We want to bid for a framework tender from the joint purchasing body of the city bus operators. They're setting up workshops to overhaul traction batteries, and need a low driverless floor vehicle that carries a pack on its fixture pallet between stations and lifts it to working height. It's 100 a year. Pack and pallet weigh 1,000 kg, with the centre of gravity within 100 mm of the pallet's middle and up to 300 mm above its underside. The tender adds a 1,500 kg proof load at rest. On the move the pallet's underside may be 700 mm up at most; then it has to rise at least 250 mm in 20 s or less. 40 m/min, 5% ramps, floors up to 5 mm uneven, an 8-hour shift per charge. Keep it within 1.9 x 1.1 m, turning on the spot inside 2.2 m, and under 800 kg empty, because their service hoists are small.

Some things are fixed. The flat steel pallets come by crane, within 10 mm, and have two 30.5 mm bushes on the centre line, 1,080 mm apart, with a code between them. The floors carry codes too. The charging docks (54 V, 60 A) have sprung shoes 100 mm wide at 78 and 116 mm above the floor, with two 24 V pilot contacts midway, 90 mm apart. ISO 3691-4 applies. Nothing may drip on open packs. Fitters must be able to work safely under a raised load, and to bring the load down and push the vehicle away when it's dead. Battery and controls must come out without disturbing the lift. Wearing parts must be buyable from several sources for ten years.

We have to build it for about €40,000. You've got the usual truck builder's shop (machining, painting, welding, sheet metal, some printing) and suppliers for castings, mouldings, forgings, extrusions, gears and electronics.

The designer's answer:

**What has to fit under the pallet**

The hard part is height. Battery, controls, wheels and a lift for a tonne all have to lie below a pallet that travels at 700 mm or less. Empty, I budget 600 kg, but adding up the heavy pieces brings me nearer 690, so I size the running gear for 1,690 kg loaded.

Nothing may drip, which puts hydraulics out. Four vertical screws would fit the height, but they need guides against a raised load that pushes sideways in every start and stop, and four shafts kept in step. I choose two single-stage scissor units lying lengthwise under the deck, each drawn by a horizontal ball screw. The scissors guide themselves, and the battery keeps the space below.

The arms are 1,000 mm between end pins and start at 10 degrees. The stack is frame 310, pads and bases 22, pivot 52 above that, arm rise 174, rail 52, deck 10: 620 mm in all. A low angle costs force: 12 kN at the deck, 11 of weight and 1 in reserve, needs 12/tan 10° = 68 kN from the screws. Starting at 15 degrees would need only 45 kN, but it adds 85 mm, and the pallet would travel at 711 mm. So I stay at 10 degrees and pay for strong screws.

The pallet travels on four fixed posts, not on the lift. Their caps are at 626 mm, 6 above the lowered deck, so in normal travel the load's jolts don't reach the ball screws. Two pins on the deck stay in the pallet's bushes all the while. One is round; the other is a diamond that forgives 2 mm of pitch.

**Two screws, one motor**

With the load centred, each 40 x 10 screw pulls 34 kN and needs 34,000 x 0.010/(2π x 0.9) = 60 N m. Through a 70:1 gearbox the motor gives 2 x 60/70/0.9 = 1.9 N m, and it is rated 3.2. At 3,000 rpm the nut's 101 mm take 14 s; over that full stroke a 100:1 gearbox would leave nothing of the 20 s.

Two servo motors could be synchronised electrically, but that means another motor, gearbox, brake and drive, and a deck that racks when one fails. Three equal stock spur gears tie both screws to one motor and one brake. This is where the €40,000 decides the layout. The brake holds 4 x 70 = 280 N m against about 100 from the load.

The worst case is a load 100 mm to one side. One unit, 150 mm off the centre line, then takes five sixths of the payload, or 8.2 kN, and about 0.6 kN of deck and arms, so its screw pulls 8.8/tan 10° = 50 kN. The nut bears 152 kN at rest. With the load off lengthwise as well, an arm's upper end takes about 2.6 kN at the bottom of the stroke. At the middle eye of its 15 mm S355 plate that makes 2.6 x 0.49 = 1.27 kN m over 10.5 cm³, or 120 MPa, plus 25 kN over 590 mm², or 42 MPa. The proof load brings the sum to about 250 MPa, against 355.

The journals that pass the screw's force to the arms are 25 mm thick, with the arm's middle 9.5 mm from the block. On the nut carriers the rollers sit 34 mm further out, so 25 kN x 9.5 mm and, at right angles to it, 2.6 kN x 34 mm make 253 N m over 1,530 mm³, or 165 MPa. I mill them in one piece with the nut carriers and thrust housings, in 42CrMo4, so none can work loose. Quenched and tempered, which the drawing must ask for, it yields at 500 MPa or more; the proof load makes 240.

**Wheels that stay on the floor**

Turning inside 2.2 m settles the drive. With one steered wheel and a fixed axle 600 mm behind the middle, a body of this length would sweep over 3 m. Two driven wheels at mid-length turn it about its own centre.

Sprung drive wheels would have the wrong force either empty or full. Instead each drive wheel shares a rocker with a rear castor. The pin is 300 mm from the wheel and 320 from the castor, so within its 2° of swing the wheel gets about half of what the pin carries. Each wheel has 2.4 N m x 40 x 0.94 = 90 N m, together 1,800 N at the floor. A 5% ramp with 2% rolling resistance needs 1,160 N. At 3,000 rpm the 200 mm wheels could do 47 m/min.

The pins are also the body's rear support. With the load raised and 100 mm to the rear, and the empty vehicle's centre taken at 350 mm up, it tips at just over 3 m/s². The wheels' peak of 240 N m each gives 2.8. Pins 50 mm nearer the middle would bring the limit down to about 2.5, so they stay at 300.

**Frame, covers and process**

The backbone is a top-hat tub in 5 mm S355: battery in front, drive motors in the middle, controls at the rear. Side wings carry posts, rockers and covers. At 100 a year no die or casting pattern pays, so frame and covers are laser-cut and bent, with tabs that set the bulkheads before welding. Welding pulls the frame, so the lift's four pads are faced, tapped and reamed afterwards in one set-up. Covers are 2 mm DC01, and the same end shell serves both ends.

**Power, leads and people**

The 48 V, 210 Ah pack holds 10 kWh, or 1.26 kW over eight hours; steady driving takes about 330 N x 0.67 m/s = 220 W at the wheels. The charging bars are dead until the dock's pilot voltage closes the pack's own contactor.

Two laser scanners on opposite corners each watch 270 degrees. With the deck up, speed is held to 0.3 m/s. But no pallet may travel above 700 mm, so the safety controller must yet be set to hold the wheels while one is raised. Battery power runs along one side of the frame and the front end's signals along the other, with the lift's leads between them. The motor leads bow between rocker and frame, and the deck's lead follows the arms past three pivots, so its length doesn't change.

For work under the raised deck, with the pallet off, a lever behind the right side door swings two hooks over the nut carriers' journals, and a switch blocks the lift until they are stowed. A key switch at the rear releases the wheel brakes, or lets the load sink against resistors, with 24 V from a service socket if the main battery is dead.

**Building and servicing it**

The frame comes first, then the rockers and castors, the controls drawer and the battery. The lift is built on the bench, set on its dowels and bolted down. Posts, end shells, then deck, bellows and hood follow. For service an end shell comes off first, and its leads and the scanner's are unplugged. Then the battery slides out at the front under the hood, or the controls pull out at the rear as one drawer whose plugs to the frame part by themselves. Neither touches the lift. Eye bolts in the post heads take the hoist.

Bought parts have standard faces where there is one: 22 mm panel holes, 35 mm rail, the DIN 69051 nut, ordinary bearings and circlips.

**Check against the brief**

- Payload: screws, arms and journals hold by calculation, but the front castors need the drives' peak capped, as the end of these notes works out. The castors, the frame and the rest of the lift are to be tested, at rest with 1,500 kg.
- 5 mm uneven floor: the rockers follow it with less than 1° of their 2°, but a front castor may lift; the load this leaves on the lighter drive wheel is to be worked out, then tested.
- Pallet height 626 mm of 700: met on the posts, but the wheels must yet be held while a pallet is raised. Rise of 289 mm from the caps, for 250: met. About 14 s of 20: met by calculation.
- 40 m/min and 5% ramp: met on torque; tyre grip to be tested.
- 8-hour shift: to be tested on a real route.
- Size: 1,712 x 962 mm over the bumpers, within 1,900 x 1,100, met. Turning circle: under 1,970 mm of 2,200, met.
- Mass: 600 to 690 kg estimated, inside 800; the first one gets weighed.
- Pallet, codes and dock: met in layout, with 29.9 mm pins 1,080 apart, bars at 78 and 116 mm and pilots 90 apart. Docking is to be tested, and so is catching a pallet that hangs the full 10 mm off, where the pin's cone has only 0.25 mm to spare, so its tip must be slimmer.
- Work under a raised load: missed. With the load off-centre a hook would see 8.8/tan 28° = 16.5 kN, and the prop's 20 mm shaft 16.5 kN x 16.5 mm over 785 mm³, or 347 MPa, right at its yield. The prop is only for the empty deck, at 1.2 kN a hook. The hooks are no better than the shaft: 16.5 kN x 38.5 mm over the crown's 2,310 mm³ makes 275 MPa, plus 40 in tension, and the proof load's 24 kN would take that to about 460. Each hook also holds its nut carrier on one side only, 70.5 mm from the screw, which throws the load on that side's arms. So a thicker shaft alone won't do. Before release the prop must be made strong enough to hold the loaded deck, and proved with 1,500 kg. Still to be worked out are the shaft and hooks, a hold on both sides of each carrier, and the pull's way through saddles, bases and frame; the model doesn't have this yet.
- ISO 3691-4, emergency lowering and pushing it when dead: to be tested and assessed.
- No drips: grease only, behind seals, bellows and a gear guard; to be tested.
- Battery and controls out without disturbing the lift: met; at 253 and 257 mm they pass under the hood's 258.
- Several sources: served by the standard faces. The made-to-size bellows and bumpers need a second supplier named, and ten years' supply is still to be confirmed.
- €40,000: not costed; the parts list must be priced before the bid. One lift motor, stock gears, a shared end shell and no dies serve it.

The weak spots stay open. The front castors are unsprung, so on a 5 mm uneven floor one may carry the whole front: (690 x 300 + 1,000 x 400)/920 = 660 kg. A stop on the spring brakes with the load raised, at 1.5 m/s², adds about 210 kg, and the castors' 33 mm trail brings the sum to about 900, too much for a castor rated for 800. The motors' peak of 2.8 m/s² would add 390 instead, if the tyres grip: (660 + 390) x 920/887 = 1,090 kg. So all four castors are of one type rated for 1,100 kg. That is 1% to spare on an estimated mass, so the drives' peak must be capped at the brakes' 1.5 m/s², which leaves about 900. Its swing clears the tub by less than 5 mm; the castor supplier must confirm that, and the height of 200 mm. The tipping margin is thin, which is one more reason for that cap, and for keeping the wheels still under a raised load. A screw pulling 50 kN is close to the nut's 52.9 kN dynamic rating, so pallets that always sit off-centre shorten its life, to (52.9/50)³ = 1.2 million turns or 58,000 lifts and lowerings; the buyer must say how many are needed. And the bumper stands only 6 mm proud, meant for docking at 0.05 m/s and no more: braking takes 0.8 mm, which leaves 0.1 s for the response, still to be worked out; above that speed the scanners do the work.

design.py (build123d, millimetres) builds the pieces and their assembly, and ends with product, the parts list, where each made piece names the folder of its shop programs. Its other words: bodies: what moves as one, the first standing still; joins: how the copies of a body hold; joints: a tree, each at 0 in the pose drawn; stops: copies that meet at the end of a range; loops: pins that close a linkage; couples: gears, screws, belts and cables; rolls: how it runs on the floor; cables: drawn only; order: each copy with the way it comes from, and how far; show: about six seconds of the product at work; along: threaded on before the wire is fixed; slings: cloth or cord fast to two bodies; carries: the load of its use; yearly: how many are made in a year; spec: the ratings, loads, sizes and flows of such a product; drives: what moves each axis; tools: tool points with their payload. Part 1 of 5:

FILE: design.py
"""Low-profile lifting AGV: differential drive on rockers, twin scissor lift, 1,000 kg. X across, Y along (charging end at -Y), Z up."""
import math

from build123d import *


# ---- Body
WIDTH, LENGTH, CORNER_R = 950, 1700, 30
SKIN = 2
EDGE_BREAK, DECK_BREAK = 0.3, 0.5  # on cut edges that a hand meets
SHELL_Z, SHOULDER_Z, TIER_Z = 55, 260, 400
SIDE_X, END_Y, WALL_TOP = WIDTH / 2, LENGTH / 2, SHOULDER_Z - SKIN
TIER_X, TIER_Y, CUT_X, CUT_Y = 395, 795, 270, 720  # upper tier and its cut corners
CREASE_R, BLEND_R = 16, 100
SEAM_Y, SEAM_GAP = 570, 1
DOOR_Z, DOOR_LIP = 35, 20
DOOR_HOLES = [(500, 232), (500, 115)]
SHELL_HOLES = [(590, 215), (590, 115)]
LAMP_X, LAMP_Z, LAMP_L, LAMP_H, LENS_T = 273, 232, 190, 22, 3.5
FITTING_X, FITTING_Z, RESET_X, RESET_RING_D = 270, 157, 170, 40
SIDE_STOP_Y, SIDE_STOP_Z = 730, 175
SLOT_L, SLOT_H, SLOT_R = 130, 46, 14
CUP_L, CUP_H, CUP_DEPTH, CUP_EAR = 110, 80, 42, 22
PANEL_HOLE = 22.3  # IEC 60947-5-1 panel hole for 22 mm buttons
NOTCH_FOOT, NOTCH_HEAD, NOTCH_Z = 107, 92, 134
BAR_L, BAR_H, BAR_T, BAR_Z, BAR_PITCH, SIGNAL_X = 150, 20, 15, 97, 38, 45
RECESS_X, RECESS_Y, RECESS_R = 374, 738, 25
SCANNER_AT, SCANNER_W, SCANNER_H = (414, -793), 62, 68
BUMPER_W, BUMPER_H, BUMPER_PROUD = 30, 25, 6
POST_X, POST_Y, POST_W, POST_L, POST_WALL, POST_R = 350, 385, 50, 100, 3, 6
CAP_W, CAP_L, CAP_T, CAP_Z, CAP_PITCH = 80, 180, 10, 626, 50  # 6 above the lowered deck, so that the pallet travels on the posts
DECK_W, DECK_L, DECK_R, DECK_T, DECK_HOLE = 590, 1390, 90, 10, 110
LOCATOR_Y, LOCATOR_D, LOCATOR_H, LOCATOR_CONE, SEAT_D = 540, 30, 40, 20, 90
PALLET_SENSOR_X, PALLET_SENSOR_Y, PALLET_SENSOR_D = 80, 575, 18
BELLOWS_INSET, PLEAT_DEPTH, PLEATS = 3, 20, 16  # the inner folds stand 20 clear of the lift

# ---- Cover fixings
STUD_HOLE = 6
LAMP_STUDS, LAMP_FLANGE, LAMP_BACK = [(-70, -20), (70, -20)], (198, 41), 8
LAMP_FLANGE_Y, LAMP_PLUG, BOARD_T = -6.5, (0, -18), 1.6
CUP_STUDS = [(-68, -20), (68, 20)]
SLOT_STUDS, SLOT_BACK, SPEAKER_PITCH = [(-74, 0), (74, 0)], 10, 42
SILL_T, SILL_W, SILL_EAR = 4, 28, 60
TONGUE_X, TONGUE_W, TONGUE_TIP, TONGUE_PLAY = 120, 30, 4, 2
BUMPER_NOSE, SILL_HOLE = 14, 5.5  # wide holes, under flanged screws, take up the scatter of the bought carrier's threads
BUMPER_HOLES = [(-461, -620), (-461, -790), (-370, -836), (-140, -836), (140, -836), (370, -836), (461, -790), (461, -620)]
HOOD_LUG_T, HOOD_SCREW_Z, HOOD_SCREW_Y = 3, 216, (-330, 0, 330)
BELLOWS_RIM_T = 6
BELLOWS_HOLES = [(s * 282, y) for s in (1, -1) for y in (-570, -190, 190, 570)] + [(x, s * 682) for s in (1, -1) for x in (-120, 120)]
TRAY_T, TRAY_SCREWS, SCANNER_PITCH = 3, [(395, -722), (440, -722)], 46
POST_PLATE_T, POST_FOOT, POST_PITCH = 10, (66, 160), (40, 130)
DOCK_T, DOCK_Y, DOCK_Z, DOCK_X = 3, 820, (61, 135), 105
DOCK_FEET = [(s * 122, z) for s in (1, -1) for z in (80, 114)]
BLOCK_T, BAR_SUNK, BAR_SCREW_X, BLOCK_SCREW_X = 28, 11, 54, 86
ISOLATOR_PITCH, ISOLATOR_STUD_X, SERVICE_X = 44, 11, 66
DOCK_HOLES = [(s * BLOCK_SCREW_X, 0) for s in (-1, 1)], [(s * ISOLATOR_PITCH / 2, k * ISOLATOR_PITCH / 2) for s in (-1, 1) for k in (-1, 1)]  # front, rear
SEAT_FLANGE_D, SEAT_FLATS, SEAT_T, SEAT_PCD, SEAT_PLAY, FLUSH = 120, 106, 8, 104, 0.3, 0.5  # seats and sensors lie FLUSH below the deck's face
SHANK_D, SHANK_L, SHANK_PRESS, DIAMOND, DIAMOND_Z = 20, 16, 0.05, (35, 22), -0.5
EYE_BOLT = 12

# ---- Frame
TUB_T, TUB_R, TUB_X, TUB_Y, TUB_Z, TUB_TOP, FLANGE_X = 5, 10, 200, 770, 35, 310, 285
BELLY_Z = TUB_Z + TUB_T
BAY_Y, BAY_Z, SPINE_X = 95, 178, 50  # openings for the drive units
GEAR_BAY_Y, GEAR_BAY_Z = 565, 285  # room for the lift's gears
PAD_X, PAD_Y, PAD_W, PAD_L, PAD_T, PAD_STOCK = 242, (474, -460), 70, 140, 12, 15  # the lift's seats
PAD_HOLE_X, PAD_PITCH, PAD_RELIEF = 20, 108, 16
DOWEL_D, DOWEL_L, DOWEL_PLAY = 10, 20, 0.1  # ISO 2338
PLATE_T, PLATE_R, WING_Z, WING_SKIRT, WING_SKIRT_Y = 6, 8, 250, 50, 610
WING_UNDER, DOOR_POST_T = WING_Z - PLATE_T, 8
WING_X = SIDE_X - SKIN - DOOR_POST_T
BULKHEAD_Y, BULKHEAD_TOP, RIB_Y, GUSSET_Y = (-130, 180), 317, (-480, -130, 290, 480), (-480, -130, 480)
TAB_X, TAB_W, TAB_PLAY = 100, 30, 0.3  # tabs in laser-cut slots set the bulkheads and the stops before they are welded
HOLD_H, HOLD_TAB, HOLD_RAMP, HOLD_PLAY = 24, 12, (12, 5), 1  # the stops that hold down the far ends of battery and panel
BATTERY_STOP_X, BATTERY_STOP_L, PANEL_STOP_X, PANEL_STOP_L = 100, 26, 58, 56
GROMMET_D, TRUNK_X, TRUNK_Z = 50, 130, 284
JUNCTION_Z, JUNCTION_PITCH, TRUNK_HOLE_Z = 200, 70, 210
CHEEK_X, HATCH_X, HATCH_HOLES = 365, 235, [(s * 218, z) for s in (1, -1) for z in (84, 214, 232)]
STAY_X, STAY_T, STAY_GAP = 350, 4, 1
HATCH_TOP = WALL_TOP - STAY_GAP - STAY_T
CLEAT_X, CLEAT_PITCH, CLEAT_T = 110, 82, 22

# ---- Running gear
TRACK, WHEEL_D, WHEEL_W, HUB_D, HUB_WEB, HUB_RIM, HUB_STOP = 760, 200, 70, 170, 12, 10, 4
TYRE_PRESS = 0.2  # H7/u6 in the tyre's steel band
AXLE_Z, WHEEL_PCD, WHEEL_PILOT, WHEEL_RATIO = WHEEL_D / 2, 63, 40, 40
# The front castors are unsprung: on an uneven floor either one carries the whole front of the loaded vehicle
CASTOR_X, CASTOR_Y = 323, 620
CASTOR_H, CASTOR_D, CASTOR_TRAIL, CASTOR_PLATE, CASTOR_PITCH, CASTOR_PLATE_T = 200, 150, 33, 145, 120, 8
CASTOR_WHEEL_W, CASTOR_WHEEL_X, CASTOR_PAD_T = 45, 29, 12
ROCKER_T, ROCKER_X, ROCKER_Y, ROCKER_Z, ROCKER_TOP, ROCKER_HUMP, ROCKER_SWING = 20, 310, 300, 130, 219, 244, 2
BOSS_D, BOSS_L, BOSS_BORE, ROCKER_PIN_D, BUSH_FLANGE = 60, 120, 38, 30, 4
LUG_T, LUG_GAP, LUG_PLAY, KEEPER_T, KEEPER_FLAT, KEEPER_HOLES = 15, 129, 0.2, 6, 9, [(-20, 23), (20, 23)]
ROCKER_PIN_L = LUG_GAP + 2 * LUG_T + 14
BUFFER_D, BUFFER_H, BUFFER_STUD, BUFFER_ARM, BUFFER_X = 30, 20, 20, 127, 306
GEAR_PILOT, GEAR_PCD, GEAR_FLANGE_T, GEAR_BACK, GEAR_NOSE = 100, 128, 10, 85, 41
MOTOR_SQUARE, MOTOR_PILOT, MOTOR_PCD, MOTOR_SHAFT, MOTOR_FLANGE_T = 80, 70, 90, 19, 10  # 80 mm servo flange
WHEEL_MOTOR_L, LIFT_MOTOR_L = 150, 180

# ---- Lift
ARM_L, ARM_T, ARM_END_R, ARM_MID_R, ARM_ANGLE, STROKE = 1000, 15, 25, 34, 10, 295
OVERRUN, UNDERRUN = 10, 30  # the deck's way from the ends of its stroke to the hard stops
TIE_AT, TIE_D, TIE_WALL, TIE_ROD_D, TIE_ROD_L, TIE_WASHER_T = 300, 30, 6, 16, 500, 3
LEAD_CLIP_AT, LEAD_CLIP_REACH, LEAD_CLIP_RISE, LEAD_CLIP_T = 200, 12, 4, 3
UNIT_X, PIVOT_Y = 150, 475
INNER_X, OUTER_X, RAIL_X = 53.5, 70.5, 87.5  # middle planes, from the screw
BASE_T, RAIL_T, RAIL_AXIS, RAIL_WEB, RAIL_CROWN = 10, 15, 52, 34, 40
RAIL_HOLES, RAIL_RELIEF = (-20, 45, 385, 565, 870, 990), (90, 4)  # from the pivot toward the slot; room for the deck's window
PIN_D, PIN_PLAY, BUSH_D, TRUNNION_ROOT, CENTRE_HOLE = 25, 0.04, 28, 1.5, 5
CLIP_D, CLIP_T, CLIP_SLOT = 23.9, 1.2, 1.3  # DIN 471 25 x 1.2
ROLLER_D, ROLLER_W, SLOT_PLAY, EYE_PLAY, SLOT_SPARE = 52, 16, 0.4, 0.3, 4
SPACER_D, SPACER_L, THRUST_T, GUIDE_D, GUIDE_T = 42, 18, 1, 70, 2.5
CENTRE_GROOVE, AXLE_GROOVE, PIN_TAIL = 78.8, 98.2, 3.5  # inner flanks of the circlip grooves
PAD_TOP = TUB_TOP + PAD_T
BASE_TOP = PAD_TOP + BASE_T
SCREW_Z = BASE_TOP + RAIL_AXIS
SPAN, RISE = ARM_L * math.cos(math.radians(ARM_ANGLE)), ARM_L * math.sin(math.radians(ARM_ANGLE))
FOOT_Y, HEAD_Z = PIVOT_Y - SPAN, SCREW_Z + RISE
DECK_Z = HEAD_Z + RAIL_AXIS
STOP_SPANS = [math.sqrt(ARM_L**2 - (RISE + lift) ** 2) for lift in (STROKE + OVERRUN, -UNDERRUN)]
SLOT_ENDS = STOP_SPANS[0] - SLOT_SPARE, STOP_SPANS[1] + SLOT_SPARE
NUT_TRAVEL = SPAN - math.sqrt(ARM_L**2 - (RISE + STROKE) ** 2)
SCREW_D, LEAD, JOURNAL_D, SCREW_CLEAR = 40, 10, 30, 42
NUT_D, NUT_L, NUT_FLANGE, NUT_FLANGE_T, NUT_FLAT, NUT_PCD = 63, 93, 93, 14, 70, 78  # DIN 69051 flanged nut 40 x 10
NUT_ANGLES = (15, 45, 135, 165, 195, 225, 315, 345)
CARRIER_W, CARRIER_H, CARRIER_FRONT, CARRIER_BACK, NUT_SEAT = 88, 96, 96, 22, 80
HOUSING_W, HOUSING_TOP, HOUSING_FRONT, HOUSING_BACK = 122, 50, 22, 66
TAPER_D, TAPER_T, TAPER_B, TAPER_CUP, TAPER_AT = 72, 20.75, 19, 14, 22  # 31306, steep angle
SEAL_D, SEAL_T, COVER_D, COVER_T, COVER_PCD, SLEEVE_L = 55, 7, 100, 10, 86, 15
SHIM_T, LOCK_NUT_D, LOCK_NUT_T = 0.5, 48, 20  # the shim is chosen at assembly for 0.05 of end play
COVER_SPIGOT = HOUSING_BACK - TAPER_AT - 2 * TAPER_T - SHIM_T
SHOULDER_AT, SLEEVE_AT = TAPER_AT + TAPER_T - TAPER_B - SLEEVE_L, TAPER_AT + TAPER_T + TAPER_B
HOUSING_FEET = [(x, along) for x in (-45, 45) for along in (-8, 52)]
COLLAR_D, COLLAR_W, COLLAR_PLAY, COLLAR_GAP, COLLAR_PITCH, COLLAR_SEAT = 54, 15, 0.1, 1.6, 42, 7
COLLARS_AT = CARRIER_BACK + COLLAR_W / 2 - STOP_SPANS[0], -CARRIER_FRONT - NUT_FLANGE_T - COLLAR_W / 2 - STOP_SPANS[1]  # upper and lower hard stop
SCREW_TAIL = COLLARS_AT[1] - COLLAR_W / 2 - 12
MODULE, TEETH, PRESSURE_ANGLE, TOOTH_THINNING, MOTOR_RISE = 2.5, 62, 20, 0.1, 40  # three equal spur gears, with 0.38 of backlash
SPUR_AT, SPUR_FACE, SPUR_L, SPUR_HUB_D = 99, 25, 45, 70
KEY_W, KEY_H, KEY_L, KEY_DEPTH, END_WASHER_T = 8, 7, 40, 4, 6
LIFT_RATIO, LIFT_GEAR_Y, LIFT_GEAR_BACK, LIFT_GEAR_PCD, LIFT_GEAR_PILOT = 70, 547, 130, 100, 80
LIFT_MOTOR_Z = SCREW_Z + MOTOR_RISE
MOUNT_T, MOUNT_W, MOUNT_TOP, MOUNT_PILOT, MOUNT_BORE, MOUNT_WEB, MOUNT_SINK, WEDGE_D, WEDGE_T = 20, 128, 508, 5, 40, 9, 18, 16.6, 2.5
MOUNT_Y = LIFT_GEAR_Y + MOUNT_T / 2
MOUNT_FEET, MOUNT_DOWELS, GUARD_HOLES = ([(x, MOUNT_Y) for x in row] for row in ((-28, 0, 28), (-50, 50), (-36, 36)))
GUARD_X, GUARD_Y, GUARD_Z = 232, (570, 640), 297
BASE_X, REAR_BASE_Y, FRONT_BASE_Y = 280, (400, 548), (-565, -350)
SWITCH_T, SWITCH_X, SWITCH_TOP, SWITCH_SLOT, SWITCH_FEET = 4, 26, 398, 8, [(37, -490), (37, -420)]
SENSOR_D, SENSOR_L, SENSOR_GAP = 12, 50, 2
SWITCH_TIP = UNIT_X - AXLE_GROOVE - PIN_TAIL - SENSOR_GAP
FINAL_X, FINAL_SHELF, FINAL_PITCH, FINAL_TRIP = -30, 410, 30, 1.5  # the final limits trip when a nut is FINAL_TRIP past its stroke
FLAG_T, FLAG_W, FLAG_AT, FLAG_PITCH, SMALL_THREAD = 4, 24, -60, 50, 10
PROP_D, PROP_Y, PROP_ENDS, PROP_PLAY, PROP_SWING, PROP_GAP = 20, -328, (-249, 311), 0.3, 20, 6
PROP_Z = BASE_TOP + PROP_D / 2 + PROP_PLAY
HOOK_T, HOOK_HUB, HOOK_CROWN, HOOK_NOSE = 12, 20, 34, 22
SADDLE_X, SADDLE_T, SADDLE_L, SADDLE_H, SADDLE_PITCH = 237, 20, 54, 30, 37
QUADRANT_X, QUADRANT_T, QUADRANT_PITCH, QUADRANT_THREAD, QUADRANT_STOP = 292, 5, 40, 13, 170
LEVER_X, LEVER_T, LEVER_W, LEVER_L, LEVER_ANGLE, LEVER_WAY = 299, 10, 36, 200, -66, ((300, -238), (28, 152))  # its way through the wing: middle, size
VANE_T, VANE_W, VANE_Y = 4, 16, -364
PLUNGER_D, PLUNGER_PITCH, PLUNGER_PIN, PLUNGER_TRAVEL, PLUNGER_THREAD, PLUNGER_GAP = 16, 1.5, 8, 8, 26, 0.5
READER_T, READER_DEPTH, READER_SPAN, READER_FOOT, READER_PITCH, WINDOW_T = 2, 62, 130, 80, 36, 3

# ---- Electrics
BATTERY_W, BATTERY_L, BATTERY_H, BATTERY_FRONT, BATTERY_EAR, BATTERY_EAR_T = 376, 576, 208, -737, 25, 5
BATTERY_BOSSES, BATTERY_SOCKETS, HANDLE_Z = [(-170, 75), (170, 75)], [(140, 205), (-140, 190)], 165  # on its front; the sockets for the load and for charging
PLUG_SIZE, PLUG_NOSE, PLUG_PITCH, PLUG_WEB = (64, 60, 26), (36, 40, 15), 48, 12
SLIDE_X, SLIDE_Y, SLIDE_W, SLIDE_L, SLIDE_T, SLIDE_PITCH, SLIDE_SUNK = 140, -468, 30, 600, 5, 270, 0.5
BATTERY_Z = BELLY_Z + SLIDE_T
PANEL_W, PANEL_Y, PANEL_T, PANEL_R, PANEL_RAISE = 386, (217.5, 755), 5, 6.5, 10
PANEL_WALL_Z, PANEL_EAR_W, PANEL_EAR_Z, PANEL_SLOT, PANEL_SLOT_Z = 204, 43, 92, (14, 32), 86
PANEL_Z = BELLY_Z + PANEL_RAISE + PANEL_T
PANEL_RAIL_X, PANEL_RAIL_Y, PANEL_RAIL_W, PANEL_RAIL_L = 128, 495, 16, 534
COUPLER_X, COUPLER_Z, COUPLER_SIZE, COUPLER_PITCH, COUPLER_THREAD = (120, 0, -120), 160, (104, 72), (92, 58), 10
COUPLER_WINDOW, COUPLER_NOSE, SOCKET_HOOD, PLUG_HOOD = (78, 50), (64, 36), 72, 18
DRIVE_AT, DRIVE_PITCH = [(x, 328) for x in (116, -116, 0)], (80, 162)
CONTROLLER_AT, CONTROLLER_PITCH = (-88, 498), (168, 90)
BOARD_AT, BOARD_SIZE, BOARD_PITCH, STANDOFF_L = (95, 498), (150, 100), (140, 90), 12
BOARD_PLUGS = {"in": (-50, 38), "radio": (-32, 38), "safety": (-17, 38), "inputs": (13, 38), "rear": (48, 38),
               "controller": (-50, -38), "lamps": (-24, -38), "lowering": (-6, -38), "brakes": (10, -38), "front": (45, -38), "key": (28, -18), "service": (56, -18)}
CONVERTER_AT, CONVERTER_PITCH = (-42, 668), (70, 156)
CONTACTOR_AT, CONTACTOR_PITCH = (88, 615), 70
FUSE_AT, FUSE_PITCH = (143, 668), 110
BUSBAR_AT, BUSBAR_PITCH = (33, 668), 130
LOWERING_AT, LOWERING_PITCH = (-140, 586), 78
SAFETY_AT, RADIO_AT, DIN_L, DIN_PITCH = (-137, 668), (88, 712), 68, 50

CLEARANCE = {3: 3.4, 4: 4.5, 5: 5.5, 6: 6.6, 8: 9, 10: 11}
PITCH = {3: 0.5, 4: 0.7, 5: 0.8, 6: 1, 8: 1.25, 10: 1.5, 12: 1.75}
WELD_NUT, WELD_HOLE = {5: (9, 4.2), 8: (14, 6.5), 10: (17, 8)}, {5: 6, 8: 10.5, 10: 12.5}  # DIN 928: across flats and height; hole
SUNK_HEAD = 2.24  # ISO 10642 head, in diameters
X, Y, Z = Vector(1, 0, 0), Vector(0, 1, 0), Vector(0, 0, 1)
UP = (Align.CENTER, Align.CENTER, Align.MIN)
DOWN = (Align.CENTER, Align.CENTER, Align.MAX)
SIDES = (1, -1)


def grid(dx, dy, centre=(0, 0)):
    """Corners of a rectangle, or the ends of a line if one side is 0."""
    return [(centre[0] + a, centre[1] + b) for a in sorted({-dx / 2, dx / 2}) for b in sorted({-dy / 2, dy / 2})]


def circle(pcd, count, start=0, centre=(0, 0)):
    return polar(pcd, [start + 360 * k / count for k in range(count)], centre)


def polar(pcd, angles, centre=(0, 0)):
    return [(centre[0] + pcd / 2 * math.cos(math.radians(a)), centre[1] + pcd / 2 * math.sin(math.radians(a))) for a in angles]


def at(origin, z=Z, x=None):
    """A place whose own Z points along z."""
    return Location(Plane(origin, x_dir=x if x is not None else (Y if abs(z.X) > 0.9 else X), z_dir=z))


def outline(*corners):
    """A face through corners (x, y) or (x, y, radius)."""
    points, ends, edges = [Vector(c[0], c[1]) for c in corners], [], []
    for k, corner in enumerate(corners):
        here, radius = points[k], corner[2] if len(corner) > 2 else 0
        back, on = (points[k - 1] - here).normalized(), (points[(k + 1) % len(points)] - here).normalized()
        half = math.radians(back.get_angle(on)) / 2
        ends.append((here + back * (radius / math.tan(half)), here + on * (radius / math.tan(half))))
        if radius:
            edges.append(Edge.make_three_point_arc(ends[-1][0], here + (back + on).normalized() * (radius / math.sin(half) - radius), ends[-1][1]))
    edges += [Edge.make_line(a[1], b[0]) for a, b in zip(ends, ends[1:] + ends[:1]) if (a[1] - b[0]).length > 1e-6]
    face = Face(Wire(edges))
    return face if face.normal_at().Z > 0 else -face


def strip(line, thickness, radius=0):
    """Section of a bent sheet: it lies to the left of the line. A corner (x, y, r) has its own inside radius."""
    points = [Vector(p[0], p[1]) for p in line]
    ways = [(b - a).normalized() for a, b in zip(points, points[1:])]
    near, far = [], []
    for k, here in enumerate(points):
        before, after = ways[max(k - 1, 0)], ways[min(k, len(ways) - 1)]
        shifted = here + Z.cross(before + after) * (thickness / (1 + before.dot(after)))
        inside, turn = line[k][2] if len(line[k]) > 2 else radius, before.cross(after).Z
        radii = (0, 0) if abs(turn) < 1e-9 else (inside + thickness, inside) if turn > 0 else (inside, inside + thickness)
        near.append((here.X, here.Y, radii[0]))
        far.append((shifted.X, shifted.Y, radii[1]))
    return outline(*near, *far[::-1])


def break_edges(sheet, thickness, size):
    """Chamfers the edges where both faces of a sheet or plate meet its cuts. A size of 0 leaves it as it comes off the laser."""
    if size:
        cuts = sheet.faces().filter_by(lambda face: 2 * face.area < thickness * face.outer_wire().length)
        on_faces = set((sheet.faces() - cuts).edges())
        chamfer([edge for edge in cuts.edges() if edge in on_faces], size)


def half_section(*points):
    """Half section (radius, z) of a round piece, ready to revolve about Z."""
    return Plane.XZ * outline(*points)


def blind_thread(d, depth):
    """The room of a tapped blind hole that goes down from z = 0: thread, core hole, drill point."""
    core, floor = (d - PITCH[d]) / 2, -depth - 3 * PITCH[d]
    return Solid.revolve(half_section((0, 0), (d / 2, 0), (d / 2, -depth), (core, -depth), (core, floor), (0, floor - 0.6 * core)), 360, Axis.Z)


RAIL_PLANES = [s * UNIT_X + k * RAIL_X for s in SIDES for k in (s, -s)]
TRACK_HOLES = RAIL_HOLES[-2:]
BASE_HOLES = [(x, PIVOT_Y - along) for along in TRACK_HOLES for x in RAIL_PLANES] + [(s * UNIT_X + x, PIVOT_Y + along) for s in SIDES for x, along in HOUSING_FEET]
PAD_BOLTS = grid(0, PAD_PITCH, (PAD_HOLE_X, 0))
BASE_DOWELS = [(s * (PAD_X + PAD_HOLE_X), y) for y in PAD_Y for s in SIDES]
BASE_BOLTS = [p for dowel in BASE_DOWELS for p in grid(0, PAD_PITCH, dowel)]
SADDLE_HOLES = [p for s in SIDES for p in grid(0, SADDLE_PITCH, (s * SADDLE_X, PROP_Y))]
TABS = grid(2 * TAB_X, 0)
BATTERY_STOPS, PANEL_STOPS = grid(2 * BATTERY_STOP_X, 0, (0, BATTERY_Z + BATTERY_EAR_T + HOLD_PLAY)), grid(2 * PANEL_STOP_X, 0, (0, PANEL_SLOT_Z + HOLD_PLAY))
COUPLERS, WAYS = [(x, COUPLER_Z) for x in COUPLER_X], ([(k * TRUNK_X, TRUNK_Z) for k in (1, 0, -1)], [(0, TRUNK_Z)])  # the ways: front and rear bulkhead
DECK_HOLES = [(x, PIVOT_Y - along) for along in RAIL_HOLES for x in RAIL_PLANES]
SEAT_HOLES = [p for s in SIDES for p in circle(SEAT_PCD, 4, 45, (0, s * LOCATOR_Y))]
PALLET_SENSORS = [(PALLET_SENSOR_X, s * PALLET_SENSOR_Y) for s in SIDES]
READER_FEET = grid(READER_PITCH, 2 * READER_FOOT)
POSTS = grid(2 * POST_X, 2 * POST_Y)
POST_HOLES = [p for post in POSTS for p in grid(*POST_PITCH, post)]
BUFFER_Y = [ROCKER_Y + s * BUFFER_ARM for s in SIDES]
SLIDES, PANEL_RAILS = grid(2 * SLIDE_X, 0, (0, SLIDE_Y)), grid(2 * PANEL_RAIL_X, 0, (0, PANEL_RAIL_Y))
SLIDE_SCREWS = [(0, k * SLIDE_PITCH) for k in (-1, 0, 1)]
SLIDE_HOLES = [(x, y + along) for x, y in SLIDES for _, along in SLIDE_SCREWS]
CLEATS = grid(2 * CLEAT_X, 0)
JUNCTION_STUDS = grid(JUNCTION_PITCH, 0) + grid(2 * CLEAT_X, CLEAT_PITCH)
UNIT_HOLES = ([p for drive in DRIVE_AT for p in grid(*DRIVE_PITCH, drive)] + grid(*CONTROLLER_PITCH, CONTROLLER_AT) + grid(*CONVERTER_PITCH, CONVERTER_AT)
              + grid(0, CONTACTOR_PITCH, CONTACTOR_AT) + grid(0, FUSE_PITCH, FUSE_AT) + grid(0, BUSBAR_PITCH, BUSBAR_AT) + grid(LOWERING_PITCH, 0, LOWERING_AT))
DIN_HOLES, STANDOFF_HOLES = grid(DIN_PITCH, 0, SAFETY_AT) + grid(DIN_PITCH, 0, RADIO_AT), grid(*BOARD_PITCH, BOARD_AT)
BAR_SCREWS = grid(2 * BAR_SCREW_X, BAR_PITCH)


# ======================================================================== Covers
def tier_line(inset=0):
    """Front half of the upper tier's outline, from the left side to the right."""
    slide = inset * math.tan(math.atan2(TIER_Y - CUT_Y, TIER_X - CUT_X) / 2), inset * math.tan(math.atan2(TIER_X - CUT_X, TIER_Y - CUT_Y) / 2)
    right = [(CUT_X - slide[0], inset - TIER_Y, BLEND_R + SKIN - inset), (TIER_X - inset, slide[1] - CUT_Y, CREASE_R + SKIN - inset)]
    return [(-x, y, r) for x, y, r in right[::-1]] + right


def tier_outline(inset=0):
    return outline(*tier_line(inset), *[(-x, -y, r) for x, y, r in tier_line(inset)])


def end_line(inset):
    """Plan of an end shell, from the left seam to the right."""
    x, y = SIDE_X - inset, END_Y - inset
    return [(-x, -SEAM_Y - SEAM_GAP), (-x, -y), (x, -y), (x, -SEAM_Y - SEAM_GAP)]


def scanner_recess():
    return outline((RECESS_X, -RECESS_Y, RECESS_R), (RECESS_X, -END_Y - 10), (SIDE_X + 10, -END_Y - 10), (SIDE_X + 10, -RECESS_Y))


def make_end_shell(edge=EDGE_BREAK):
    """One for each end: the vehicle is the same when turned half round."""
    with BuildPart() as shell:
        extrude(Plane.XY.offset(SHELL_Z) * strip(end_line(0), SKIN, CORNER_R - SKIN), amount=WALL_TOP - SHELL_Z)
        with BuildSketch(Plane.XZ.offset(END_Y)):
            with Locations(grid(2 * LAMP_X, 0, (0, LAMP_Z))):
                SlotOverall(LAMP_L + 0.6, LAMP_H + 0.6)
            with Locations((-FITTING_X, FITTING_Z)):
                RectangleRounded(SLOT_L + 0.8, SLOT_H + 0.8, SLOT_R + 0.4)
            with Locations((FITTING_X, FITTING_Z)):
                RectangleRounded(CUP_L - 4, CUP_H - 4, 8)
            add(outline((-NOTCH_FOOT, SHELL_Z), (NOTCH_FOOT, SHELL_Z), (NOTCH_HEAD, NOTCH_Z, 8), (-NOTCH_HEAD, NOTCH_Z, 8)))
        extrude(amount=-SKIN, mode=Mode.SUBTRACT)
        with BuildSketch(Plane.YZ.offset(-SIDE_X)):
            with Locations((-SIDE_STOP_Y, SIDE_STOP_Z)):
                RectangleRounded(CUP_L - 4, CUP_H - 4, 8)
        extrude(amount=SKIN, mode=Mode.SUBTRACT)
        extrude(Plane.XY.offset(WING_UNDER - TRAY_T) * scanner_recess(), amount=30, mode=Mode.SUBTRACT)
        break_edges(shell, SKIN, edge)
        with Locations(Plane.XZ.offset(END_Y)), Locations((RESET_X, FITTING_Z)):
            Hole(PANEL_HOLE / 2, SKIN)
        with Locations(Plane.YZ), Locations([(-y, z) for y, z in SHELL_HOLES]):
            Hole(3.5, WIDTH)
    return shell.part


def make_sill(edge=EDGE_BREAK):
    """Stiffens the end shell's lower edge and carries the bumper; its two tongues rest in the hatch's slots"""
    x, y, seam, root = SIDE_X - SKIN, END_Y - SKIN, -SEAM_Y - SEAM_GAP, SILL_EAR - END_Y
    flank = [(TONGUE_W / 2, root, 2), (TONGUE_W / 2, -TUB_Y), (TONGUE_W / 2 - TONGUE_TIP, TONGUE_TIP - TUB_Y)]
    tongue = [(TONGUE_X + s * p[0], *p[1:]) for s in SIDES for p in flank[::s]]
    right = [(x, -y, CORNER_R - SKIN), (x, seam), (x - SILL_W, seam, 5), (x - SILL_W, SILL_W - y, 20), (185, SILL_W - y, 10), (160, root, 10), *tongue]
    with BuildPart() as sill:
        extrude(outline(*right, *[(-p[0], *p[1:]) for p in right[::-1]]), amount=SILL_T)
        break_edges(sill, SILL_T, edge)
        with Locations(BUMPER_HOLES):
            Hole(SILL_HOLE / 2)
    return sill.part


def make_side_door(edge=EDGE_BREAK):
    with BuildPart() as door:
        extrude(Plane.XZ * strip([(SIDE_X - DOOR_LIP, DOOR_Z), (SIDE_X, DOOR_Z), (SIDE_X, WALL_TOP - SEAM_GAP)], SKIN, SKIN), amount=SEAM_Y - SEAM_GAP, both=True)
        break_edges(door, SKIN, edge)
        with Locations(Plane.YZ.offset(SIDE_X)), Locations([(s * y, z) for s in SIDES for y, z in DOOR_HOLES]):
            Hole(5, 5)
    return door.part


def make_shoulder(edge=EDGE_BREAK):
    with BuildPart() as shoulder:
        with BuildSketch():
            RectangleRounded(WIDTH, LENGTH, CORNER_R)
            add(tier_outline(SKIN), mode=Mode.SUBTRACT)
            with PolarLocations(0, 2):
                add(scanner_recess(), mode=Mode.SUBTRACT)
        extrude(amount=SKIN)
        break_edges(shoulder, SKIN, edge)
    return shoulder.part


def make_tier_wall():
    with BuildPart() as wall:
        extrude(strip([(-TIER_X, 0), *[(x, y, r - SKIN) for x, y, r in tier_line()], (TIER_X, 0)], SKIN), amount=TIER_Z - SKIN - SHOULDER_Z)
    return wall.part


def bellows_plan(inset):
    inset += BELLOWS_INSET
    return DECK_W - 2 * inset, DECK_L - 2 * inset, DECK_R - inset


def make_tier_top(edge=EDGE_BREAK):
    with BuildPart() as top:
        with BuildSketch():
            add(tier_outline())
            RectangleRounded(*bellows_plan(PLEAT_DEPTH), mode=Mode.SUBTRACT)
            with Locations(POSTS):
                RectangleRounded(POST_W + 4, POST_L + 4, POST_R + 2, mode=Mode.SUBTRACT)
        extrude(amount=SKIN)
        if edge:
            chamfer(top.edges().group_by(Axis.Z)[-1], edge)
        with Locations(BELLOWS_HOLES):
            Hole(CLEARANCE[5] / 2)
    return top.part


def make_hood_lug():
    """Hangs under the shoulder, behind a side door"""
    with BuildPart() as lug:
        extrude(outline((-15, -12, 5), (15, -12, 5), (15, WALL_TOP - HOOD_SCREW_Z), (-15, WALL_TOP - HOOD_SCREW_Z)), amount=HOOD_LUG_T)
        Hole(3.5)
    return lug.part


def make_bellows_rim():
    with BuildPart() as rim:
        with BuildSketch():
            RectangleRounded(*bellows_plan(0))
            RectangleRounded(*bellows_plan(PLEAT_DEPTH), mode=Mode.SUBTRACT)
        extrude(amount=BELLOWS_RIM_T)
        with Locations(BELLOWS_HOLES):
            Hole(5 / 2)
    return rim.part


def make_stop_cup():
    """Recess for a stop button; the shell's inner face is z = 0."""
    x, y, floor = CUP_L / 2 + SKIN, CUP_H / 2 + SKIN, -CUP_DEPTH - SKIN
    with BuildPart() as cup:
        hat = [(-x - CUP_EAR, -SKIN), (-x, -SKIN), (-x, floor), (x, floor), (x, -SKIN), (x + CUP_EAR, -SKIN)]
        extrude(Plane.XZ * strip(hat, SKIN, SKIN), amount=CUP_H / 2 - 2 * SKIN, both=True)
        extrude(Plane.YZ * strip([(-y, -0.5), (-y, floor), (y, floor), (y, -0.5)], SKIN, SKIN), amount=CUP_L / 2 - 2 * SKIN, both=True)
        with BuildSketch(Plane.XY.offset(floor)):
            Rectangle(CUP_L - 2 * SKIN, CUP_H - 4 * SKIN)
        extrude(amount=SKIN)
        Hole(PANEL_HOLE / 2)
        with Locations(CUP_STUDS):
            Hole(STUD_HOLE / 2)
    return cup.part


LAMP_POCKETS = [((0, 0), (182, 14), 8.5), ((0, -17.5), (112, 13), 4)]  # for the LEDs, and for the resistors and the plug's pins: middle, size, depth


def make_diffuser():
    with BuildPart() as lens:
        with BuildSketch():
            with Locations((0, LAMP_FLANGE_Y)):
                RectangleRounded(*LAMP_FLANGE, 4)
        extrude(amount=-LAMP_BACK)
        with BuildSketch():
            SlotOverall(LAMP_L, LAMP_H)
        extrude(amount=LENS_T)
        for centre, size, depth in LAMP_POCKETS:
            with BuildSketch(Plane.XY.offset(-LAMP_BACK)):
                with Locations(centre):
                    RectangleRounded(*size, 4.5)
            extrude(amount=depth, mode=Mode.SUBTRACT)
        with Locations(LAMP_STUDS):
            Hole(STUD_HOLE / 2)
    return lens.part


def make_lamp_board():
    with BuildPart() as board:
        with BuildSketch():
            with Locations((0, LAMP_FLANGE_Y)):
                Rectangle(*LAMP_FLANGE)
        extrude(amount=BOARD_T)
        with Locations(LAMP_STUDS):
            Hole(4.3 / 2)
    return board.part


def make_slot_window():
    """Dark window; it lets sound out at the front and radio at the rear."""
    with BuildPart() as window:
        with BuildSketch():
            RectangleRounded(166, 62, 10)
        extrude(amount=-SLOT_BACK)
        with BuildSketch():
            RectangleRounded(SLOT_L, SLOT_H, SLOT_R)
        extrude(amount=SKIN)
        with BuildSketch(Plane.XY.offset(-SLOT_BACK)):
            Circle(23)
            with Locations(grid(90, 0)):
                RectangleRounded(34, 40, 5)
        extrude(amount=SLOT_BACK - 2, mode=Mode.SUBTRACT)
        with BuildSketch():
            with GridLocations(0, 6, 1, 5):
                SlotOverall(36, 2.5)
        extrude(amount=3, both=True, mode=Mode.SUBTRACT)
        with Locations(SLOT_STUDS):
            Hole(STUD_HOLE / 2)
        with Locations((0, 0, -SLOT_BACK)), Locations(grid(SPEAKER_PITCH, SPEAKER_PITCH)):
            Hole(2.2 / 2, 8.5)
    return window.part


def make_scanner_tray():
    x, y, inner = SIDE_X - SKIN - 1, END_Y - SKIN - 1, RECESS_X + 1
    bend = inner + 2 * TRAY_T
    with BuildPart() as tray:
        extrude(outline((bend, -y), (x, -y, CORNER_R), (x, -RECESS_Y + 2, 4), (x - 16, -706, 4), (bend, -706, 4)), amount=TRAY_T)
        wall = strip([(inner, WALL_TOP - WING_UNDER + TRAY_T + 4), (inner, 0), (bend + 1, 0)], TRAY_T, TRAY_T)
        extrude(Plane.XZ.offset(RECESS_Y + RECESS_R + 4) * wall, amount=y - RECESS_Y - RECESS_R - 4, dir=-Y)
        with Locations(SCANNER_AT):
            Hole(9)
        with Locations(grid(SCANNER_PITCH, SCANNER_PITCH, SCANNER_AT)):
            Hole(CLEARANCE[3] / 2)
        with Locations(TRAY_SCREWS):
            Hole(CLEARANCE[5] / 2)
    return tray.part


def end_bracket(windows, size, nuts, buttons=()):
    """Stands on a hatch, behind the end shell's notch."""
    foot = -TUB_Y - PLATE_T - DOCK_T
    with BuildPart() as bracket:
        hat = [(-DOCK_X - 30, foot), (-DOCK_X, foot), (-DOCK_X, -DOCK_Y), (DOCK_X, -DOCK_Y), (DOCK_X, foot), (DOCK_X + 30, foot)]
        extrude(Plane.XY.offset(DOCK_Z[0]) * strip(hat, DOCK_T, DOCK_T), amount=DOCK_Z[1] - DOCK_Z[0])
        with BuildSketch(Plane.XZ.offset(DOCK_Y)):
            with Locations((0, BAR_Z)), Locations(windows):
                RectangleRounded(*size, 6)
            for spot, d in [(nut, WELD_HOLE[5]) for nut in nuts] + [(button, PANEL_HOLE) for button in buttons]:
                with Locations((0, BAR_Z)), Locations(spot):
                    Circle(d / 2)
        extrude(amount=-DOCK_T, mode=Mode.SUBTRACT)
        with Locations(Plane.XZ.offset(-foot)), Locations(DOCK_FEET):
            Hole(CLEARANCE[6] / 2, 5)
    return bracket.part


def make_dock_bracket():
    """Carries the charging block at the front"""
    return end_bracket(grid(2 * BAR_SCREW_X, 0), (40, 60), DOCK_HOLES[0])


def make_service_bracket():
    """Carries the isolator, the key switch for the brakes and the service socket at the rear"""
    return end_bracket([(0, 0)], (44, 24), DOCK_HOLES[1], grid(2 * SERVICE_X, 0))


BLOCK_OUTLINE = [(-103, -36, 4), (103, -36, 4), (90, 35, 7), (-90, 35, 7)]
BAR_R, BAR_PLAY, SIGNAL_D, SIGNAL_HEAD, BLOCK_WEB, SLEEVE_HOLE, SLEEVE_FLANGE = 5, 0.3, 6, 10, 9, 11, 5


def make_charging_block():
    with BuildPart() as block:
        extrude(outline(*BLOCK_OUTLINE), amount=BLOCK_T)
        with BuildSketch(Plane.XY.offset(BLOCK_T)):
            with Locations(grid(0, BAR_PITCH)):
                RectangleRounded(BAR_L + BAR_PLAY, BAR_H + BAR_PLAY, BAR_R + BAR_PLAY / 2)
        extrude(amount=-BAR_SUNK, mode=Mode.SUBTRACT)
        with Locations(BAR_SCREWS):
            Hole(SLEEVE_HOLE / 2)
        with Locations(grid(2 * SIGNAL_X, 0)):
            Hole(SIGNAL_D / 2)
        with Locations((0, 0, BLOCK_T)), Locations(grid(2 * BLOCK_SCREW_X, 0)):
            CounterBoreHole(CLEARANCE[5] / 2, 5, BLOCK_T - BLOCK_WEB)
    return block.part


def make_contact_bar():
    with BuildPart() as bar:
        with BuildSketch():
            RectangleRounded(BAR_L, BAR_H, BAR_R)
        extrude(amount=BAR_T)
        chamfer(bar.edges().group_by(Axis.Z)[-1], 1)
        with Locations([at((x, 0, 0), -Z) for x, _ in grid(2 * BAR_SCREW_X, 0)]):
            add(blind_thread(6, 9.5), mode=Mode.SUBTRACT)
    return bar.part


def contact_sleeve_profiles():
    """Carries the current and the screw's force through the block, whose back is z = 0."""
    r, top = SLEEVE_HOLE / 2 - 0.1, BLOCK_T - BAR_SUNK
    return [(7.5, -SLEEVE_FLANGE), (8, 0.5 - SLEEVE_FLANGE), (8, 0), (r, 0), (r, top - 0.4), (r - 0.4, top)], [(CLEARANCE[6] / 2, -SLEEVE_FLANGE), (CLEARANCE[6] / 2, top)]


def make_contact_sleeve():
    return turned(*contact_sleeve_profiles())


SIGNAL_TAIL, SIGNAL_THREAD = 0.5 - BLOCK_T, 8


def signal_pin_profile():
    shank, head = SIGNAL_D / 2 - 0.05, SIGNAL_HEAD / 2
    return [(shank - 0.4, SIGNAL_TAIL), (shank, SIGNAL_TAIL + 0.4), (shank, 0), (head, 0), (head, 2), (head - 1, 3)]


def turned(profile, bore=()):
    """A round piece from its outside (radius, z), rising in z, and its bore."""
    with BuildPart() as piece:
        revolve(half_section(*profile, *(bore[::-1] or [(0, profile[-1][1]), (0, profile[0][1])])), Axis.Z)
    return piece.part


def make_signal_pin():
    """A screw from behind draws it home and takes its lead."""
    with BuildPart() as pin:
        add(turned(signal_pin_profile()))
        with Locations(at((0, 0, SIGNAL_TAIL), -Z)):
            add(blind_thread(3, SIGNAL_THREAD), mode=Mode.SUBTRACT)
    return pin.part


# ======================================================================== Posts and deck
POST_TUBE_Z = WING_Z + POST_PLATE_T
POST_TUBE_L = CAP_Z - CAP_T - POST_PLATE_T - POST_TUBE_Z


def make_post_tube():
    with BuildPart() as tube:
        with BuildSketch():
            RectangleRounded(POST_W, POST_L, POST_R)
            RectangleRounded(POST_W - 2 * POST_WALL, POST_L - 2 * POST_WALL, POST_R - POST_WALL, mode=Mode.SUBTRACT)
        extrude(amount=POST_TUBE_L)
    return tube.part


def make_post_foot():
    """Under the hood"""
    with BuildPart() as foot:
        with BuildSketch():
            RectangleRounded(*POST_FOOT, 8)
        extrude(amount=POST_PLATE_T)
        Hole(10)  # vent
        with Locations(grid(*POST_PITCH)):
            Hole(CLEARANCE[6] / 2)
    return foot.part


def make_post_head():
    """With the caps off, four eye bolts under a spreader hoist the empty vehicle by the middle threads"""
    with BuildPart() as head:
        with BuildSketch():
            RectangleRounded(POST_W, POST_L, POST_R)
        extrude(amount=POST_PLATE_T)
        Hole(EYE_BOLT / 2)
        with Locations(grid(0, CAP_PITCH)):
            Hole(8 / 2)
    return head.part


def sunk_hole(d):
    CounterSinkHole(CLEARANCE[d] / 2, SUNK_HEAD * d / 2, counter_sink_angle=90)


def make_post_cap():
    with BuildPart() as cap:
        with BuildSketch():
            RectangleRounded(CAP_W, CAP_L, 8)
        extrude(amount=CAP_T)
        with Locations((0, 0, CAP_T)), Locations(grid(0, CAP_PITCH)):
            sunk_hole(8)
    return cap.part


def make_deck(edge=DECK_BREAK):
    with BuildPart() as deck:
        with BuildSketch():
            RectangleRounded(DECK_W, DECK_L, DECK_R)
            Circle(DECK_HOLE / 2, mode=Mode.SUBTRACT)
            with Locations(grid(0, 2 * LOCATOR_Y)):
                Circle(SEAT_D / 2, mode=Mode.SUBTRACT)
        extrude(amount=DECK_T)
        break_edges(deck, DECK_T, edge)
        for holes, d in ((SEAT_HOLES, 6), (READER_FEET, 5), (PALLET_SENSORS, PALLET_SENSOR_D)):  # tapped
            with Locations((0, 0, DECK_T)), Locations(holes):
                CounterSinkHole(d / 2, d / 2 + DECK_BREAK, counter_sink_angle=90)
        for holes, d in ((DECK_HOLES, 8), (BELLOWS_HOLES, 5)):
            with Locations((0, 0, DECK_T)), Locations(holes):
                sunk_hole(d)
    return deck.part


def ring_profiles(outside, bore, length, edge=0.5):
    r, b = outside / 2, bore / 2
    return [(r - edge, 0), (r, edge), (r, length - edge), (r - edge, length)], [(b + edge, 0), (b, edge), (b, length - edge), (b + edge, length)]


SEAT_TOP = DECK_T - FLUSH


def seat_profiles():
    """Its spigot fills a hole in the deck; its flange lies under the deck, on z = 0"""
    flange, spigot, bore = SEAT_FLANGE_D / 2, (SEAT_D - SEAT_PLAY) / 2, SHANK_D / 2
    outside = [(flange - 0.5, -SEAT_T), (flange, 0.5 - SEAT_T), (flange, -0.5), (flange - 0.5, 0), (spigot, 0), (spigot, SEAT_TOP - 1), (spigot - 1, SEAT_TOP)]
    return outside, [(bore + 0.5, -SEAT_T), (bore, 0.5 - SEAT_T), (bore, SEAT_TOP - 0.5), (bore + 0.5, SEAT_TOP)]


def make_locator_seat():
    outside, bore = seat_profiles()
    with BuildPart() as seat:
        revolve(half_section(*outside, *bore[::-1]), Axis.Z)
        Box(SEAT_FLATS, 2 * SEAT_FLANGE_D, 3 * DECK_T, mode=Mode.INTERSECT)  # it lies between the inner rails
        with Locations(circle(SEAT_PCD, 4, 45)):
            Hole(CLEARANCE[6] / 2)
    return seat.part


def locator_profile():
    """Pressed into its seat up to the shoulder; for pallet bushes of 30.5."""
    shank, r = (SHANK_D + SHANK_PRESS) / 2, LOCATOR_D / 2 - 0.04
    return [(shank - 0.6, -SHANK_L), (shank, 1.5 - SHANK_L), (shank, 0), (r, 0), (r, LOCATOR_H - LOCATOR_CONE), (5, LOCATOR_H - 1), (3.5, LOCATOR_H)]


def make_locator_pin():
    return turned(locator_profile())


def diamond():
    return outline((DIAMOND[0] / 2, 0), (0, DIAMOND[1] / 2), (-DIAMOND[0] / 2, 0), (0, -DIAMOND[1] / 2))


def make_diamond_pin():
    """The rear pin bears only across the vehicle, and forgives 2 mm in the pallet's pitch."""
    with BuildPart() as pin:
        add(turned(locator_profile()))
        with BuildSketch(Plane.XY.offset(DIAMOND_Z)):
            Circle(LOCATOR_D)
            add(diamond(), mode=Mode.SUBTRACT)
        extrude(amount=LOCATOR_H - DIAMOND_Z, mode=Mode.SUBTRACT)
    return pin.part


def make_deck_window():
    """Taped under the deck's opening to keep dust out"""
    with BuildPart() as window:
        Cylinder(DECK_HOLE / 2 + 8, WINDOW_T, align=UP)
    return window.part


def make_reader_bracket():
    """Holds a code reader under the deck's opening, and another over the floor window"""
    y, foot = READER_SPAN / 2, READER_FOOT + 10
    with BuildPart() as bracket:
        hat = [(-foot, 0), (-y, 0), (-y, READER_DEPTH), (y, READER_DEPTH), (y, 0), (foot, 0)]
        extrude(Plane.YZ * strip(hat, READER_T, READER_T), amount=30, both=True)
        Hole(9)
        with Locations(grid(READER_PITCH, READER_PITCH)):
            Hole(CLEARANCE[4] / 2)
        with Locations(READER_FEET):
            Hole(CLEARANCE[5] / 2)
    return bracket.part

# ======================================================================== Frame
def make_tub(edge=EDGE_BREAK):
    """Top-hat backbone: battery bay, drive bay and electrical bay."""
    under = TUB_TOP - TUB_T
    with BuildPart() as tub:
        hat = [(-FLANGE_X, under), (-TUB_X, under), (-TUB_X, TUB_Z), (TUB_X, TUB_Z), (TUB_X, under), (FLANGE_X, under)]
        extrude(Plane.XZ * strip(hat, TUB_T, TUB_R), amount=TUB_Y, both=True)
        arch = outline((-BAY_Y, 0), (BAY_Y, 0), (BAY_Y, BAY_Z, 40), (-BAY_Y, BAY_Z, 40))
        for s in SIDES:
            extrude(Plane.YZ.offset(s * SPINE_X) * arch, amount=TUB_X, dir=X * s, mode=Mode.SUBTRACT)
        with BuildSketch(Plane.YZ):
            with Locations((-305, 150)):  # hand holes to the battery behind the side doors; the walls by the castors are closed
                RectangleRounded(190, 110, 30)
            add(outline((GEAR_BAY_Y, GEAR_BAY_Z, 10), (TUB_Y, GEAR_BAY_Z), (TUB_Y, TUB_TOP), (GEAR_BAY_Y, TUB_TOP)))
        extrude(amount=FLANGE_X, both=True, mode=Mode.SUBTRACT)
        with BuildSketch(Plane.XY.offset(TUB_Z)):
            Circle(25)  # floor window
            with Locations([(x, y) for x, _ in TABS for y in BULKHEAD_Y]):
                Rectangle(TAB_W + TAB_PLAY, TUB_T + TAB_PLAY)
        extrude(amount=TUB_T, mode=Mode.SUBTRACT)
        with Locations((0, 0, TUB_TOP)), Locations(BASE_BOLTS + BASE_DOWELS):  # room for tap and reamer under the pads
            Hole(PAD_RELIEF / 2, TUB_T)
        break_edges(tub, TUB_T, edge)
        for holes, d in ((SLIDE_HOLES, 4), (READER_FEET, 5)):  # tapped
            with Locations(holes):
                Hole(d / 2)
    return tub.part


def make_lift_pad():
    """All four are faced, tapped and reamed in one set-up of the welded frame, so that the lift's two bases lie in one plane and in line."""
    with BuildPart() as pad:
        Box(PAD_W, PAD_L, PAD_T, align=UP)
        with Locations(PAD_BOLTS):
            Hole(10 / 2)
        with Locations((PAD_HOLE_X, 0)):
            Hole(DOWEL_D / 2)
    return pad.part


WING_TAPS = [([p for p in POST_HOLES if p[0] > 0], 6), (TRAY_SCREWS, 5)]


def wing(rear, ways=()):
    """Side deck over the wheels, with its rocker toward rear."""
    flat = WING_X - PLATE_R - PLATE_T
    with BuildPart() as plate:
        extrude(Plane.XZ * strip([(WING_X, WING_Z - WING_SKIRT), (WING_X, WING_Z), (flat - 1, WING_Z)], PLATE_T, PLATE_R), amount=WING_SKIRT_Y, both=True)
        with BuildSketch(Plane.XY.offset(WING_UNDER)):
            add(outline((TUB_X, -TUB_Y), (RECESS_X - 4, -TUB_Y), (RECESS_X - 4, 2 - RECESS_Y, 8), (flat, 2 - RECESS_Y, 5), (flat, TUB_Y, 20), (TUB_X, TUB_Y)))
            with Locations(grid(0, 2 * CASTOR_Y, (CASTOR_X, 0))):
                RectangleRounded(130, 120, 25, mode=Mode.SUBTRACT)
            with Locations((330, 0)):
                RectangleRounded(190, 110, 25, mode=Mode.SUBTRACT)
            for middle, size in (((ROCKER_X, rear * 545), (ROCKER_T + 16, 100)), *ways):  # the first is for the rocker's hump
                with Locations(middle):
                    RectangleRounded(*size, 8, mode=Mode.SUBTRACT)
            for holes, d in WING_TAPS + [([(BUFFER_X, rear * y) for y in BUFFER_Y], WELD_HOLE[8])]:
                with Locations(holes):
                    Circle(d / 2, mode=Mode.SUBTRACT)
        extrude(amount=PLATE_T)
        with Locations(Plane.YZ.offset(WING_X)), Locations([(y, HOOD_SCREW_Z) for y in HOOD_SCREW_Y]):
            Hole(6 / 2, PLATE_T)
    return plate.part


def make_right_wing():
    return wing(1, [LEVER_WAY])


def make_left_wing():
    """It is welded in turned half round."""
    return wing(-1)


def bulkhead(ways, stops, couplers=()):
    x, knee = TUB_X - TUB_T, TUB_TOP - TUB_T - TUB_R
    right = [(x - 12, BELLY_Z), (x, BELLY_Z + 12), (x, knee), (x - BULKHEAD_TOP + knee, BULKHEAD_TOP)]
    with BuildPart() as wall:
        with BuildSketch():
            add(outline(*right, *[(-u, z) for u, z in right[::-1]]))
            with Locations((0, BELLY_Z)), Locations(TABS):
                Rectangle(TAB_W, 2 * (TUB_T - 1))
            with Locations(ways):
                Circle(GROMMET_D / 2, mode=Mode.SUBTRACT)
            with Locations(stops), Locations((0, HOLD_H / 2)):
                Rectangle(PLATE_T + TAB_PLAY, HOLD_TAB + TAB_PLAY, mode=Mode.SUBTRACT)
            for coupler in couplers:
                with Locations(coupler):
                    add(coupler_cutout(), mode=Mode.SUBTRACT)
        extrude(amount=TUB_T / 2, both=True)
    return wall.part


def coupler_cutout():
    with BuildSketch() as cutout:
        RectangleRounded(*COUPLER_WINDOW, 5)
        with Locations(grid(*COUPLER_PITCH)):
            Circle(CLEARANCE[5] / 2)
    return cutout.sketch


def make_bulkhead():
    return bulkhead(WAYS[0], BATTERY_STOPS)


def make_rear_bulkhead():
    """Closes the electrical bay, and carries the three sockets on which the frame's leads end."""
    return bulkhead(WAYS[1], PANEL_STOPS, COUPLERS)


def make_end_plate(edge=EDGE_BREAK):
    """A bolted hatch behind each end shell: with the front one off, the battery slides out under the hood, and the rear one is the front of the electrical panel's drawer."""
    right = [(TUB_X, TUB_Z), (HATCH_X, 65, 10), (HATCH_X, HATCH_TOP)]
    with BuildPart() as plate:
        with BuildSketch():
            add(outline(*right, *[(-p[0], *p[1:]) for p in right[::-1]]))
            with Locations((0, 106)):
                RectangleRounded(170, 84, 15, mode=Mode.SUBTRACT)
            with Locations((0, TRUNK_HOLE_Z)):
                Circle(GROMMET_D / 2, mode=Mode.SUBTRACT)
        extrude(amount=PLATE_T)
        break_edges(plate, PLATE_T, edge)
        with BuildSketch():
            with Locations(grid(2 * TONGUE_X, 0, (0, SHELL_Z))):
                Rectangle(TONGUE_W + TONGUE_PLAY, SILL_T + TONGUE_PLAY, align=(Align.CENTER, Align.MIN))
            for holes, d in ((HATCH_HOLES, 7), (DOCK_FEET, 6), (BATTERY_BOSSES, CLEARANCE[8])):
                with Locations(holes):
                    Circle(d / 2)
        extrude(amount=PLATE_T, mode=Mode.SUBTRACT)
    return plate.part


CHEEK_HOLES = [p for p in HATCH_HOLES if p[0] > 0]


def make_cheek():
    """Carries the wing's end and takes the end plate's screws."""
    with BuildPart() as cheek:
        with BuildSketch():
            add(outline((TUB_X, TUB_Z + TUB_R + TUB_T), (CHEEK_X, 110, 20), (CHEEK_X, WING_UNDER), (TUB_X + 6, WING_UNDER), (TUB_X, WING_UNDER - 6)))
            with Locations((FITTING_X, FITTING_Z)):
                RectangleRounded(100, 90, 20, mode=Mode.SUBTRACT)
            with Locations(CHEEK_HOLES):
                Circle(6 / 2, mode=Mode.SUBTRACT)
        extrude(amount=PLATE_T / 2, both=True)
    return cheek.part


def make_backstay():
    """Backs the end shell's upper edge when a hand strikes the stop button, and the hood's end under a foot."""
    edge = SKIN + STAY_GAP - END_Y
    right = [(STAY_X, edge, 6), (STAY_X, edge + 25, 10), (HATCH_X, -TUB_Y)]
    with BuildPart() as stay:
        extrude(outline(*right, *[(-p[0], *p[1:]) for p in right[::-1]]), amount=STAY_T)
    return stay.part


def hold_down(reach):
    """Stands out of a bulkhead along +X, with its land on y = 0; the tab sets its height, and the ramp leads in."""
    (ramp, rise), low, high = HOLD_RAMP, (HOLD_H - HOLD_TAB) / 2, (HOLD_H + HOLD_TAB) / 2
    nose = [(reach - ramp, 0, 10), (reach, rise, 3), (reach, HOLD_H - rise, 3), (reach - ramp, HOLD_H, 10)]
    with BuildPart() as stop:
        extrude(outline((0, 0), *nose, (0, HOLD_H), (0, high), (-TUB_T, high), (-TUB_T, low), (0, low)), amount=PLATE_T / 2, both=True)
    return stop.part


def make_battery_stop():
    """The battery's rear ear slides under two of these."""
    return hold_down(BATTERY_STOP_L)


def make_slide_strip():
    """The battery slides on two of these, with 140 to 190 N."""
    with BuildPart() as slide:
        Box(SLIDE_W, SLIDE_L, SLIDE_T, align=UP)
        with Locations((0, 0, SLIDE_T)), Locations(SLIDE_SCREWS):
            CounterSinkHole(CLEARANCE[4] / 2, SUNK_HEAD * 4 / 2 + SLIDE_SUNK, counter_sink_angle=90)
    return slide.part


def make_panel_rail():
    """The panel slides in on two of these."""
    with BuildPart() as rail:
        Box(PANEL_RAIL_W, PANEL_RAIL_L, PANEL_RAISE, align=UP)
    return rail.part


def make_panel_stop():
    """Two of these enter the panel's wall before its plugs meet their sockets."""
    return hold_down(PANEL_STOP_L)


def make_rib():
    top = TUB_TOP - TUB_T
    with BuildPart() as rib:
        extrude(outline((TUB_X, WING_Z), (385, WING_Z), (385, WING_Z + 20), (FLANGE_X, top), (TUB_X + 12, top), (TUB_X, top - 12)), amount=PLATE_T / 2, both=True)
    return rib.part


def make_gusset():
    with BuildPart() as gusset:
        extrude(outline((TUB_X, 60), (TUB_X + 15, 60), (290, WING_UNDER - 20), (290, WING_UNDER), (TUB_X + 10, WING_UNDER), (TUB_X, WING_UNDER - 10)), amount=PLATE_T / 2, both=True)
    return gusset.part


def make_castor_seat():
    x, high = CASTOR_PLATE / 2 + PLATE_R + PLATE_T, WING_UNDER - CASTOR_H
    with BuildPart() as seat:
        extrude(Plane.XZ * strip([(-x, high), (-x, 0), (x, 0), (x, high)], PLATE_T, PLATE_R), amount=75, both=True)
        with Locations(grid(CASTOR_PITCH, CASTOR_PITCH)):
            Hole(WELD_HOLE[10] / 2)
    return seat.part
